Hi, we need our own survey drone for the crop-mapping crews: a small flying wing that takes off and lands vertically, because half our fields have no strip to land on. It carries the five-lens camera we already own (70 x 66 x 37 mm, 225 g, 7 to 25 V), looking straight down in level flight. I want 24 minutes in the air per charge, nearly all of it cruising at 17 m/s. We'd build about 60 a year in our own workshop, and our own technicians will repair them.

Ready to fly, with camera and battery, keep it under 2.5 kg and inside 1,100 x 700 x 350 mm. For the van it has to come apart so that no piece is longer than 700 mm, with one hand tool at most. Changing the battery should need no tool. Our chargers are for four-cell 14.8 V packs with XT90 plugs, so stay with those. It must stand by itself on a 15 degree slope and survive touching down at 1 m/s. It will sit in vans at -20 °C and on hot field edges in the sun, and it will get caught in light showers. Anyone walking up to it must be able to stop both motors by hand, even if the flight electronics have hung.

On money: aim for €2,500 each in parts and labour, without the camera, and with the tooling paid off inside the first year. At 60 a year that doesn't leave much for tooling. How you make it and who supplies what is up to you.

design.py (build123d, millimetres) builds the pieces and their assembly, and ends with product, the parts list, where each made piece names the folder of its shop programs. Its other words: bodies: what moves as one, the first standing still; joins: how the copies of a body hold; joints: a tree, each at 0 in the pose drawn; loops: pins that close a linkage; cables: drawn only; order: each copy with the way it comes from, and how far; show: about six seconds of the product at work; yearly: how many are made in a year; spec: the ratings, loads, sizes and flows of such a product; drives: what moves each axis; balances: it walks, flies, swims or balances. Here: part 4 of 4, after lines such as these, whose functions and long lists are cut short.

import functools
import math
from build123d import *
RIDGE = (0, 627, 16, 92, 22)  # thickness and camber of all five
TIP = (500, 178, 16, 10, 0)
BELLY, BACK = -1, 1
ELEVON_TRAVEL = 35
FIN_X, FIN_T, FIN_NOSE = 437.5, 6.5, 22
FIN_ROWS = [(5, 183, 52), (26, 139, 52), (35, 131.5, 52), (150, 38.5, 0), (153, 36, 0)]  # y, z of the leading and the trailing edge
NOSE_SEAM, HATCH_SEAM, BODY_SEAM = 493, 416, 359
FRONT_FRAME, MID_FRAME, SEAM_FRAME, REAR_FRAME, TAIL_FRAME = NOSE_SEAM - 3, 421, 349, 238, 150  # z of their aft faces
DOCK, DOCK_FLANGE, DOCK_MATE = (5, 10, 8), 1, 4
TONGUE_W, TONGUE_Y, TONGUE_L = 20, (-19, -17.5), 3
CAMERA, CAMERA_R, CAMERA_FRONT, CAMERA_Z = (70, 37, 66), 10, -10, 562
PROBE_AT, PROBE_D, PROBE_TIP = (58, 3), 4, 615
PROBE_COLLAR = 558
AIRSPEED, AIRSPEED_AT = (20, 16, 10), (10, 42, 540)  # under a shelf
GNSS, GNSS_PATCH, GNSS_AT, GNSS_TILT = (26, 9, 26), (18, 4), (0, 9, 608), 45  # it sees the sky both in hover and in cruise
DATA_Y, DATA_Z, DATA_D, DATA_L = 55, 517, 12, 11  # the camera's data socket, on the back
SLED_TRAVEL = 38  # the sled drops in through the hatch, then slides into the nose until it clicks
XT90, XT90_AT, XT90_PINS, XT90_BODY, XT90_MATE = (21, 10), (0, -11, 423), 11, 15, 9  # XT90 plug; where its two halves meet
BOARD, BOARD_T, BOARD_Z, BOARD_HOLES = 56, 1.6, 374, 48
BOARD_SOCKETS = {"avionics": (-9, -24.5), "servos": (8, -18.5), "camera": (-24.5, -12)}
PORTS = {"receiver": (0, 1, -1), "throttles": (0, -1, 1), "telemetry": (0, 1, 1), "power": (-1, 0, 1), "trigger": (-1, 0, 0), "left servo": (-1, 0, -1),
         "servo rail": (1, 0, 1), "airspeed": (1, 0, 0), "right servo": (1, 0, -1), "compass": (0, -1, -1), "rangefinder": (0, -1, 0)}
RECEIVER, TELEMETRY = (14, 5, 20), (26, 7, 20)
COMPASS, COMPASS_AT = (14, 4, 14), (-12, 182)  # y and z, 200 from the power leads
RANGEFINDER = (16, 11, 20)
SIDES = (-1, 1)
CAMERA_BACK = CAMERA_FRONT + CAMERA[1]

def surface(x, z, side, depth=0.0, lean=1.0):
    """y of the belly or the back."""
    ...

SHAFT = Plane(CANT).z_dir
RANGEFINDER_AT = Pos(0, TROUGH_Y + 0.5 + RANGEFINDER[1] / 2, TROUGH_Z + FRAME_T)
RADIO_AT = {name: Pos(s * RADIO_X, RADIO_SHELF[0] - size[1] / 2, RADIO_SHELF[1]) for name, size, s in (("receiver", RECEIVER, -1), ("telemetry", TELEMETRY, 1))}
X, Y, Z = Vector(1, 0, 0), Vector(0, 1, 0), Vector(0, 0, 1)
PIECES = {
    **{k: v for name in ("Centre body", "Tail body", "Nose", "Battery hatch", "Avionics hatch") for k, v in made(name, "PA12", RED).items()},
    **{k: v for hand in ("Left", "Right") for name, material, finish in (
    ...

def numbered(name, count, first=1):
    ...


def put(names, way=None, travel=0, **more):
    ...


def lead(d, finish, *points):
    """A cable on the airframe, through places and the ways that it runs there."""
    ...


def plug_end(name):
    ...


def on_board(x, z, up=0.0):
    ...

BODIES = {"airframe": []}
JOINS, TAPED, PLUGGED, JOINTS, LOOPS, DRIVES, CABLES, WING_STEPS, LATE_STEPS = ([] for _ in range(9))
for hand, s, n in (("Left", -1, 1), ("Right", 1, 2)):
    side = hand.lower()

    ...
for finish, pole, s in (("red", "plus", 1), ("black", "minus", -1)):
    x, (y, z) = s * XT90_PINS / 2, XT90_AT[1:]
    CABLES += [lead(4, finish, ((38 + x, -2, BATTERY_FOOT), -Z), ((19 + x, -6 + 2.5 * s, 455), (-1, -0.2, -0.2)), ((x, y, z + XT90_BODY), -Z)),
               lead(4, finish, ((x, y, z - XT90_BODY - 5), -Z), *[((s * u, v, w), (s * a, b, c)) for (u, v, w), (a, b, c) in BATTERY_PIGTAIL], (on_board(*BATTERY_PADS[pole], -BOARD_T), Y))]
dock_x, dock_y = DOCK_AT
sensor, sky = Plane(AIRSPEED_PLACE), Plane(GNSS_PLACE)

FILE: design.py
CABLES += [
    *[lead(2.4, finish, (on_board(*BOARD_SOCKETS[socket], 7), Y), ((s * 17, 40, BOARD_Z + BOARD_SOCKETS[socket][1] - 4), (s, 0, -0.7)), ((s * 31, 32, 329), (0, -0.5, -1)), (plug_end(name)[0], X * -s))
      for finish, socket, name, s in (("black", "avionics", "power", -1), ("red", "servos", "servo rail", 1))],
    *[lead(1.6, "black", plug_end(name), ((s * 4, 38, 352), (0, 0.5, 1)), ((s * 10, 42, 400), Z), (RADIO_AT[name].position - Z * RECEIVER[2] / 2, Z))
      for name, s in (("receiver", -1), ("telemetry", 1))],
    lead(2, "black", plug_end("compass"), ((-10, 21, 262), (-0.1, -0.3, -1)), ((-10, 4, 225), (0, -0.5, -1)), ((-4, COMPASS_AT[0] + COMPASS[1] / 2, COMPASS_AT[1] + COMPASS[2] / 2), -Z)),
    lead(2, "black", plug_end("rangefinder"), (RANGEFINDER_AT.position + Vector(3, 0, RANGEFINDER[2]), -Z)),
    lead(3, "black", ((0, DATA_Y - DATA_L + 3, DATA_Z + DATA_D / 2), Z), ((0, DATA_Y - DATA_L + 3, 552), Z), ((0, CAMERA_BACK, 570), -Y)),
    *[lead(1.5, finish, *[(Vector(at) + Y * dy, way) for at, way in route])  # a pair for the supply and a pair for the data
      for finish, dy in (("red", -0.8), ("white", 0.8)) for route in (
          (plug_end("airspeed"), ((42, 24, 336), (0.3, 0, 1)), ((60, 21, 385), (0.1, -0.1, 1)), ((dock_x, dock_y, MID_FRAME), Z), ((dock_x, dock_y, NOSE_SEAM - DOCK[2]), Z)),
          (((dock_x, dock_y, NOSE_SEAM + DOCK[2]), Z), ((52, 17, 526), (-0.3, 0.7, 1)), ((37, 32, 535), (-1, 0.5, 0)), (sensor.from_local_coords((AIRSPEED[0] / 2, 5, -5)), -X)),
          ((sensor.from_local_coords((0, -AIRSPEED[1] / 2, -5)), Z), ((10, 31.5, 592), (0, -0.3, 1)), (sky.from_local_coords((GNSS[0] / 4, 2.5, -GNSS[2] / 2)), sky.z_dir)))],
    *[lead(2, finish, *route) for finish, dy, start, way in (("white", -1.2, plug_end("trigger"), [((-42, 24, 336), (-0.3, 0, 1)), ((-60, 19, 385), (-0.1, -0.1, 1))]),
                                                             ("red", 1.2, (on_board(*BOARD_SOCKETS["camera"], 2.5), -X), [((-60, 22, 388), (-0.1, -0.1, 1))]))
      for route in ((start, *way, ((-dock_x, dock_y + dy, MID_FRAME), Z), ((-dock_x, dock_y + dy, NOSE_SEAM - DOCK[2]), Z)),
                    (((-dock_x, dock_y + dy, NOSE_SEAM + DOCK[2]), Z), ((-dock_x - 3, dock_y + 2 * dy, 524), Z), ((-CAMERA[0] / 2, dock_y + 2 * dy, 540), X)))],
    # silicone hoses for total and static pressure
    *[lead(3, "white", ((PROBE_AT[0], PROBE_AT[1] + dy, PROBE_COLLAR - 9), -Z), ((52, 16, AIRSPEED_AT[2] - barb - 8), (-0.4, 1, 0)), ((38, 31, AIRSPEED_AT[2] - barb - 1), (-1, 0.5, 0.2)),
           (sensor.from_local_coords((AIRSPEED[0] / 2 + 3, barb, 2.5 - AIRSPEED[2])), -X)) for dy, barb in ((1.7, -6), (-1.7, -2))],
]

JOINS += [[*pair, "glue"] for pair in (
    ("Centre body-1", "Tail body-1"), ("Main joiner-1", "Centre body-1"), ("Rear joiner-1", "Tail body-1"),
    ("Arming button-1", "Tail body-1"), ("Battery pad-1", "Battery sled-1"), ("Probe-1", "Nose-1"), ("Data socket-1", "Nose-1"))]
JOINS.append(["Battery sled-1", "Centre body-1", "snap"])
TAPED += [("Compass-1", "Tail body-1"), ("Rangefinder-1", "Tail body-1"), ("Control receiver-1", "Centre body-1"), ("Telemetry radio-1", "Centre body-1"),
          ("Airspeed sensor-1", "Nose-1"), ("Satellite receiver-1", "Nose-1")]
PLUGGED += [*((plug, "Autopilot-1") for plug in numbered("Signal plug", len(PORTS))), ("Button plug-1", "Arming button-1"), ("Battery plug-1", "Battery socket-1")]
JOINS += [[*pair, "glue"] for pair in TAPED]  # on double-sided tape, which peels off for a change
JOINS += [[*pair, "press"] for pair in PLUGGED]  # held by their sprung contacts or latches, and pulled by hand

ORDER = [
    *WING_STEPS,
    {"group": "tail", "steps": [put("Tail body-1"), put("Compass-1", Z, 210), put("Rangefinder-1", path=[[0, 0, 1], [0, -14, 0], [0, 0, 160]]), put(["Hatch insert-1", "Arming button-1"], Y, 20)]},
    {"group": "board", "steps": [put("Power board-1"), put(numbered("Feed socket", 2), Y, 15)]},
    {"group": "avionics", "steps": [
        put("Avionics tray-1"), put(numbered("Board standoff", 4) + numbered("Autopilot damper", 4), Y, 15), put(numbered("Standoff screw", 8), -Y, 15),
        put("Autopilot-1", Y, 20), put(numbered("Autopilot screw", 4), Y, 20),
        put("@board", Y, 20), put(numbered("Board screw", 4), Y, 15)]},
    {"group": "camera", "steps": [
        put(["Camera-1", *numbered("Lens", 5)]), put("Camera bracket-1", -X, 20), put("Camera bracket-2", X, 20), put(numbered("Camera screw", 2), -X, 25), put(numbered("Camera screw", 2, 3), X, 25)]},
    {"group": "nose", "steps": [
        put("Nose-1"), put(numbered("Nose insert", 4), Y, 20), put(numbered("Camera insert", 4), -Z, 95), put("Probe-1", -Z, 140),
        put("Satellite receiver-1", path=[list(sky.y_dir * -2), list(Z * -140)]), put("Airspeed sensor-1", path=[list(Y * -4), list(Z * -70)]), put("Data socket-1", Y, 30),
        put(numbered("Camera damper", 4), -Z, 95), put("@camera", path=[[0, 1.3, 0], [0, 0, -120]]), put(numbered("Damper screw", 4), -Z, 90), put(numbered("Nose plug", 2), -Z, 25)]},
    {"group": "battery", "steps": [put("Battery sled-1"), put("Battery pad-1", -Y, 20), put("Battery-1", -Y, 20), put(numbered("Battery strap", 2), in_place="threaded")]},
    {"group": "battery hatch", "steps": [put("Battery hatch-1"), put(numbered("Hatch magnet", 2), Y, 20)]},
    put("Centre body-1"), put(numbered("Body magnet", 2), -Y, 30), put(numbered("Nose socket", 2), Z, 20), put("Hatch insert-2", Y, 25), put("@tail", -Z, 30),
    put(["Main joiner-1", "Rear joiner-1"], X, 340),
    *[step for n, s in ((1, -1), (2, 1)) for step in (
        put(f"Wing socket-{n}", path=[[-22 * s, 0, 0], [0, 16, 0], [-30 * s, 0, -12], [0, 60, 0]]), put(numbered("Wing socket screw", 2, 2 * n - 1), X * s, 20))],
    put("Button plug-1", path=[[0, -7, 0], [0, 0, 32], [0, 60, 0]]), put("Battery socket-1", path=[[0, 0, -18], [0, 85, 0]]), put(numbered("Battery socket screw", 2), Z, 90),
    put("@avionics", Y, 70), put(numbered("Avionics tray screw", 4), Y, 60), put(numbered("Feed plug", 2), Y, 40), put(["Control receiver-1", "Telemetry radio-1"], -Y, 85),
    *[put(f"Signal plug-{k + 1}", path=[[6 * x, 0, 6 * z], [0, 45, 0]]) for k, (x, z, _) in enumerate(PORTS.values())],
    put("@nose", Z, 30), put(numbered("Nose screw", 4), Y, 30), *LATE_STEPS,
    put("@battery", path=[[0, 0, -SLED_TRAVEL], [0, -75, 0]]), put("Battery plug-1", path=[[0, 0, XT90_MATE + 1], [0, -50, 0]]),
    put("@battery hatch", turn={"at": [0, surface(0, NOSE_SEAM, BELLY), NOSE_SEAM], "axis": [1, 0, 0], "angle": -4}, path=[[0, -0.2, -TONGUE_L - 0.3], [0, -40, 0]]),
    put("Avionics hatch-1", Y, 40), put(numbered("Hatch screw", 2), Y, 20),
]


def flight(turns, left, right, seconds):
    return {"move": {"left propeller": 360 * turns, "right propeller": 360 * turns, "left elevon": left, "right elevon": right}, "seconds": seconds, "steady": True}


product = {
    "name": "Tail-sitter VTOL flying wing survey drone",
    "yearly": 60,
    "pieces": PIECES, "bodies": BODIES, "joins": JOINS, "joints": JOINTS, "loops": LOOPS, "drives": DRIVES, "cables": CABLES, "order": ORDER,
    "balances": True,
    "show": [flight(1, 0, 0, 1), flight(3, -ELEVON_TRAVEL, -ELEVON_TRAVEL, 1), flight(5, -25, 25, 1), flight(7, 25, -25, 1), flight(9, ELEVON_TRAVEL, ELEVON_TRAVEL, 1), flight(10, 0, 0, 1)],
    "spec": {"size": [2 * TIP[0], 2 * FIN_ROWS[-1][0], RIDGE[1]],
             "grams": 1950,
             "volts": 14.8, "watts": 800, "run_hours": 0.4,  # both motors at their rating; a flight, which is nearly all cruise at 115 W
             # full thrust, a touchdown at 1 m/s on the two belly feet and a level one on all four, the servos at stall, and the battery and the camera in a 4 g turn
             "loads": [*({"on": plate, "newtons": 19, "way": list(SHAFT)} for plate in numbered("Motor plate", 2)),
                       *({"on": f"{hand} fin-1", "newtons": 60, "way": [0, 0, 1], "at": [s * FIN_X, -FIN_ROWS[-2][0], 0]} for hand, s in (("Left", -1), ("Right", 1))),
                       *({"on": f"{hand} fin-1", "newtons": 100, "way": [0, 0, 1], "at": [s * FIN_X, side * FIN_ROWS[-2][0], 0]} for hand, s in (("Left", -1), ("Right", 1)) for side in SIDES),
                       *({"joint": f"{side} elevon", "newton_metres": 0.59} for side in ("left", "right")),
                       {"on": "Battery sled-1", "newtons": 18, "way": [0, -1, 0]}, {"on": "Camera-1", "newtons": 9, "way": [0, -1, 0]}]},
}
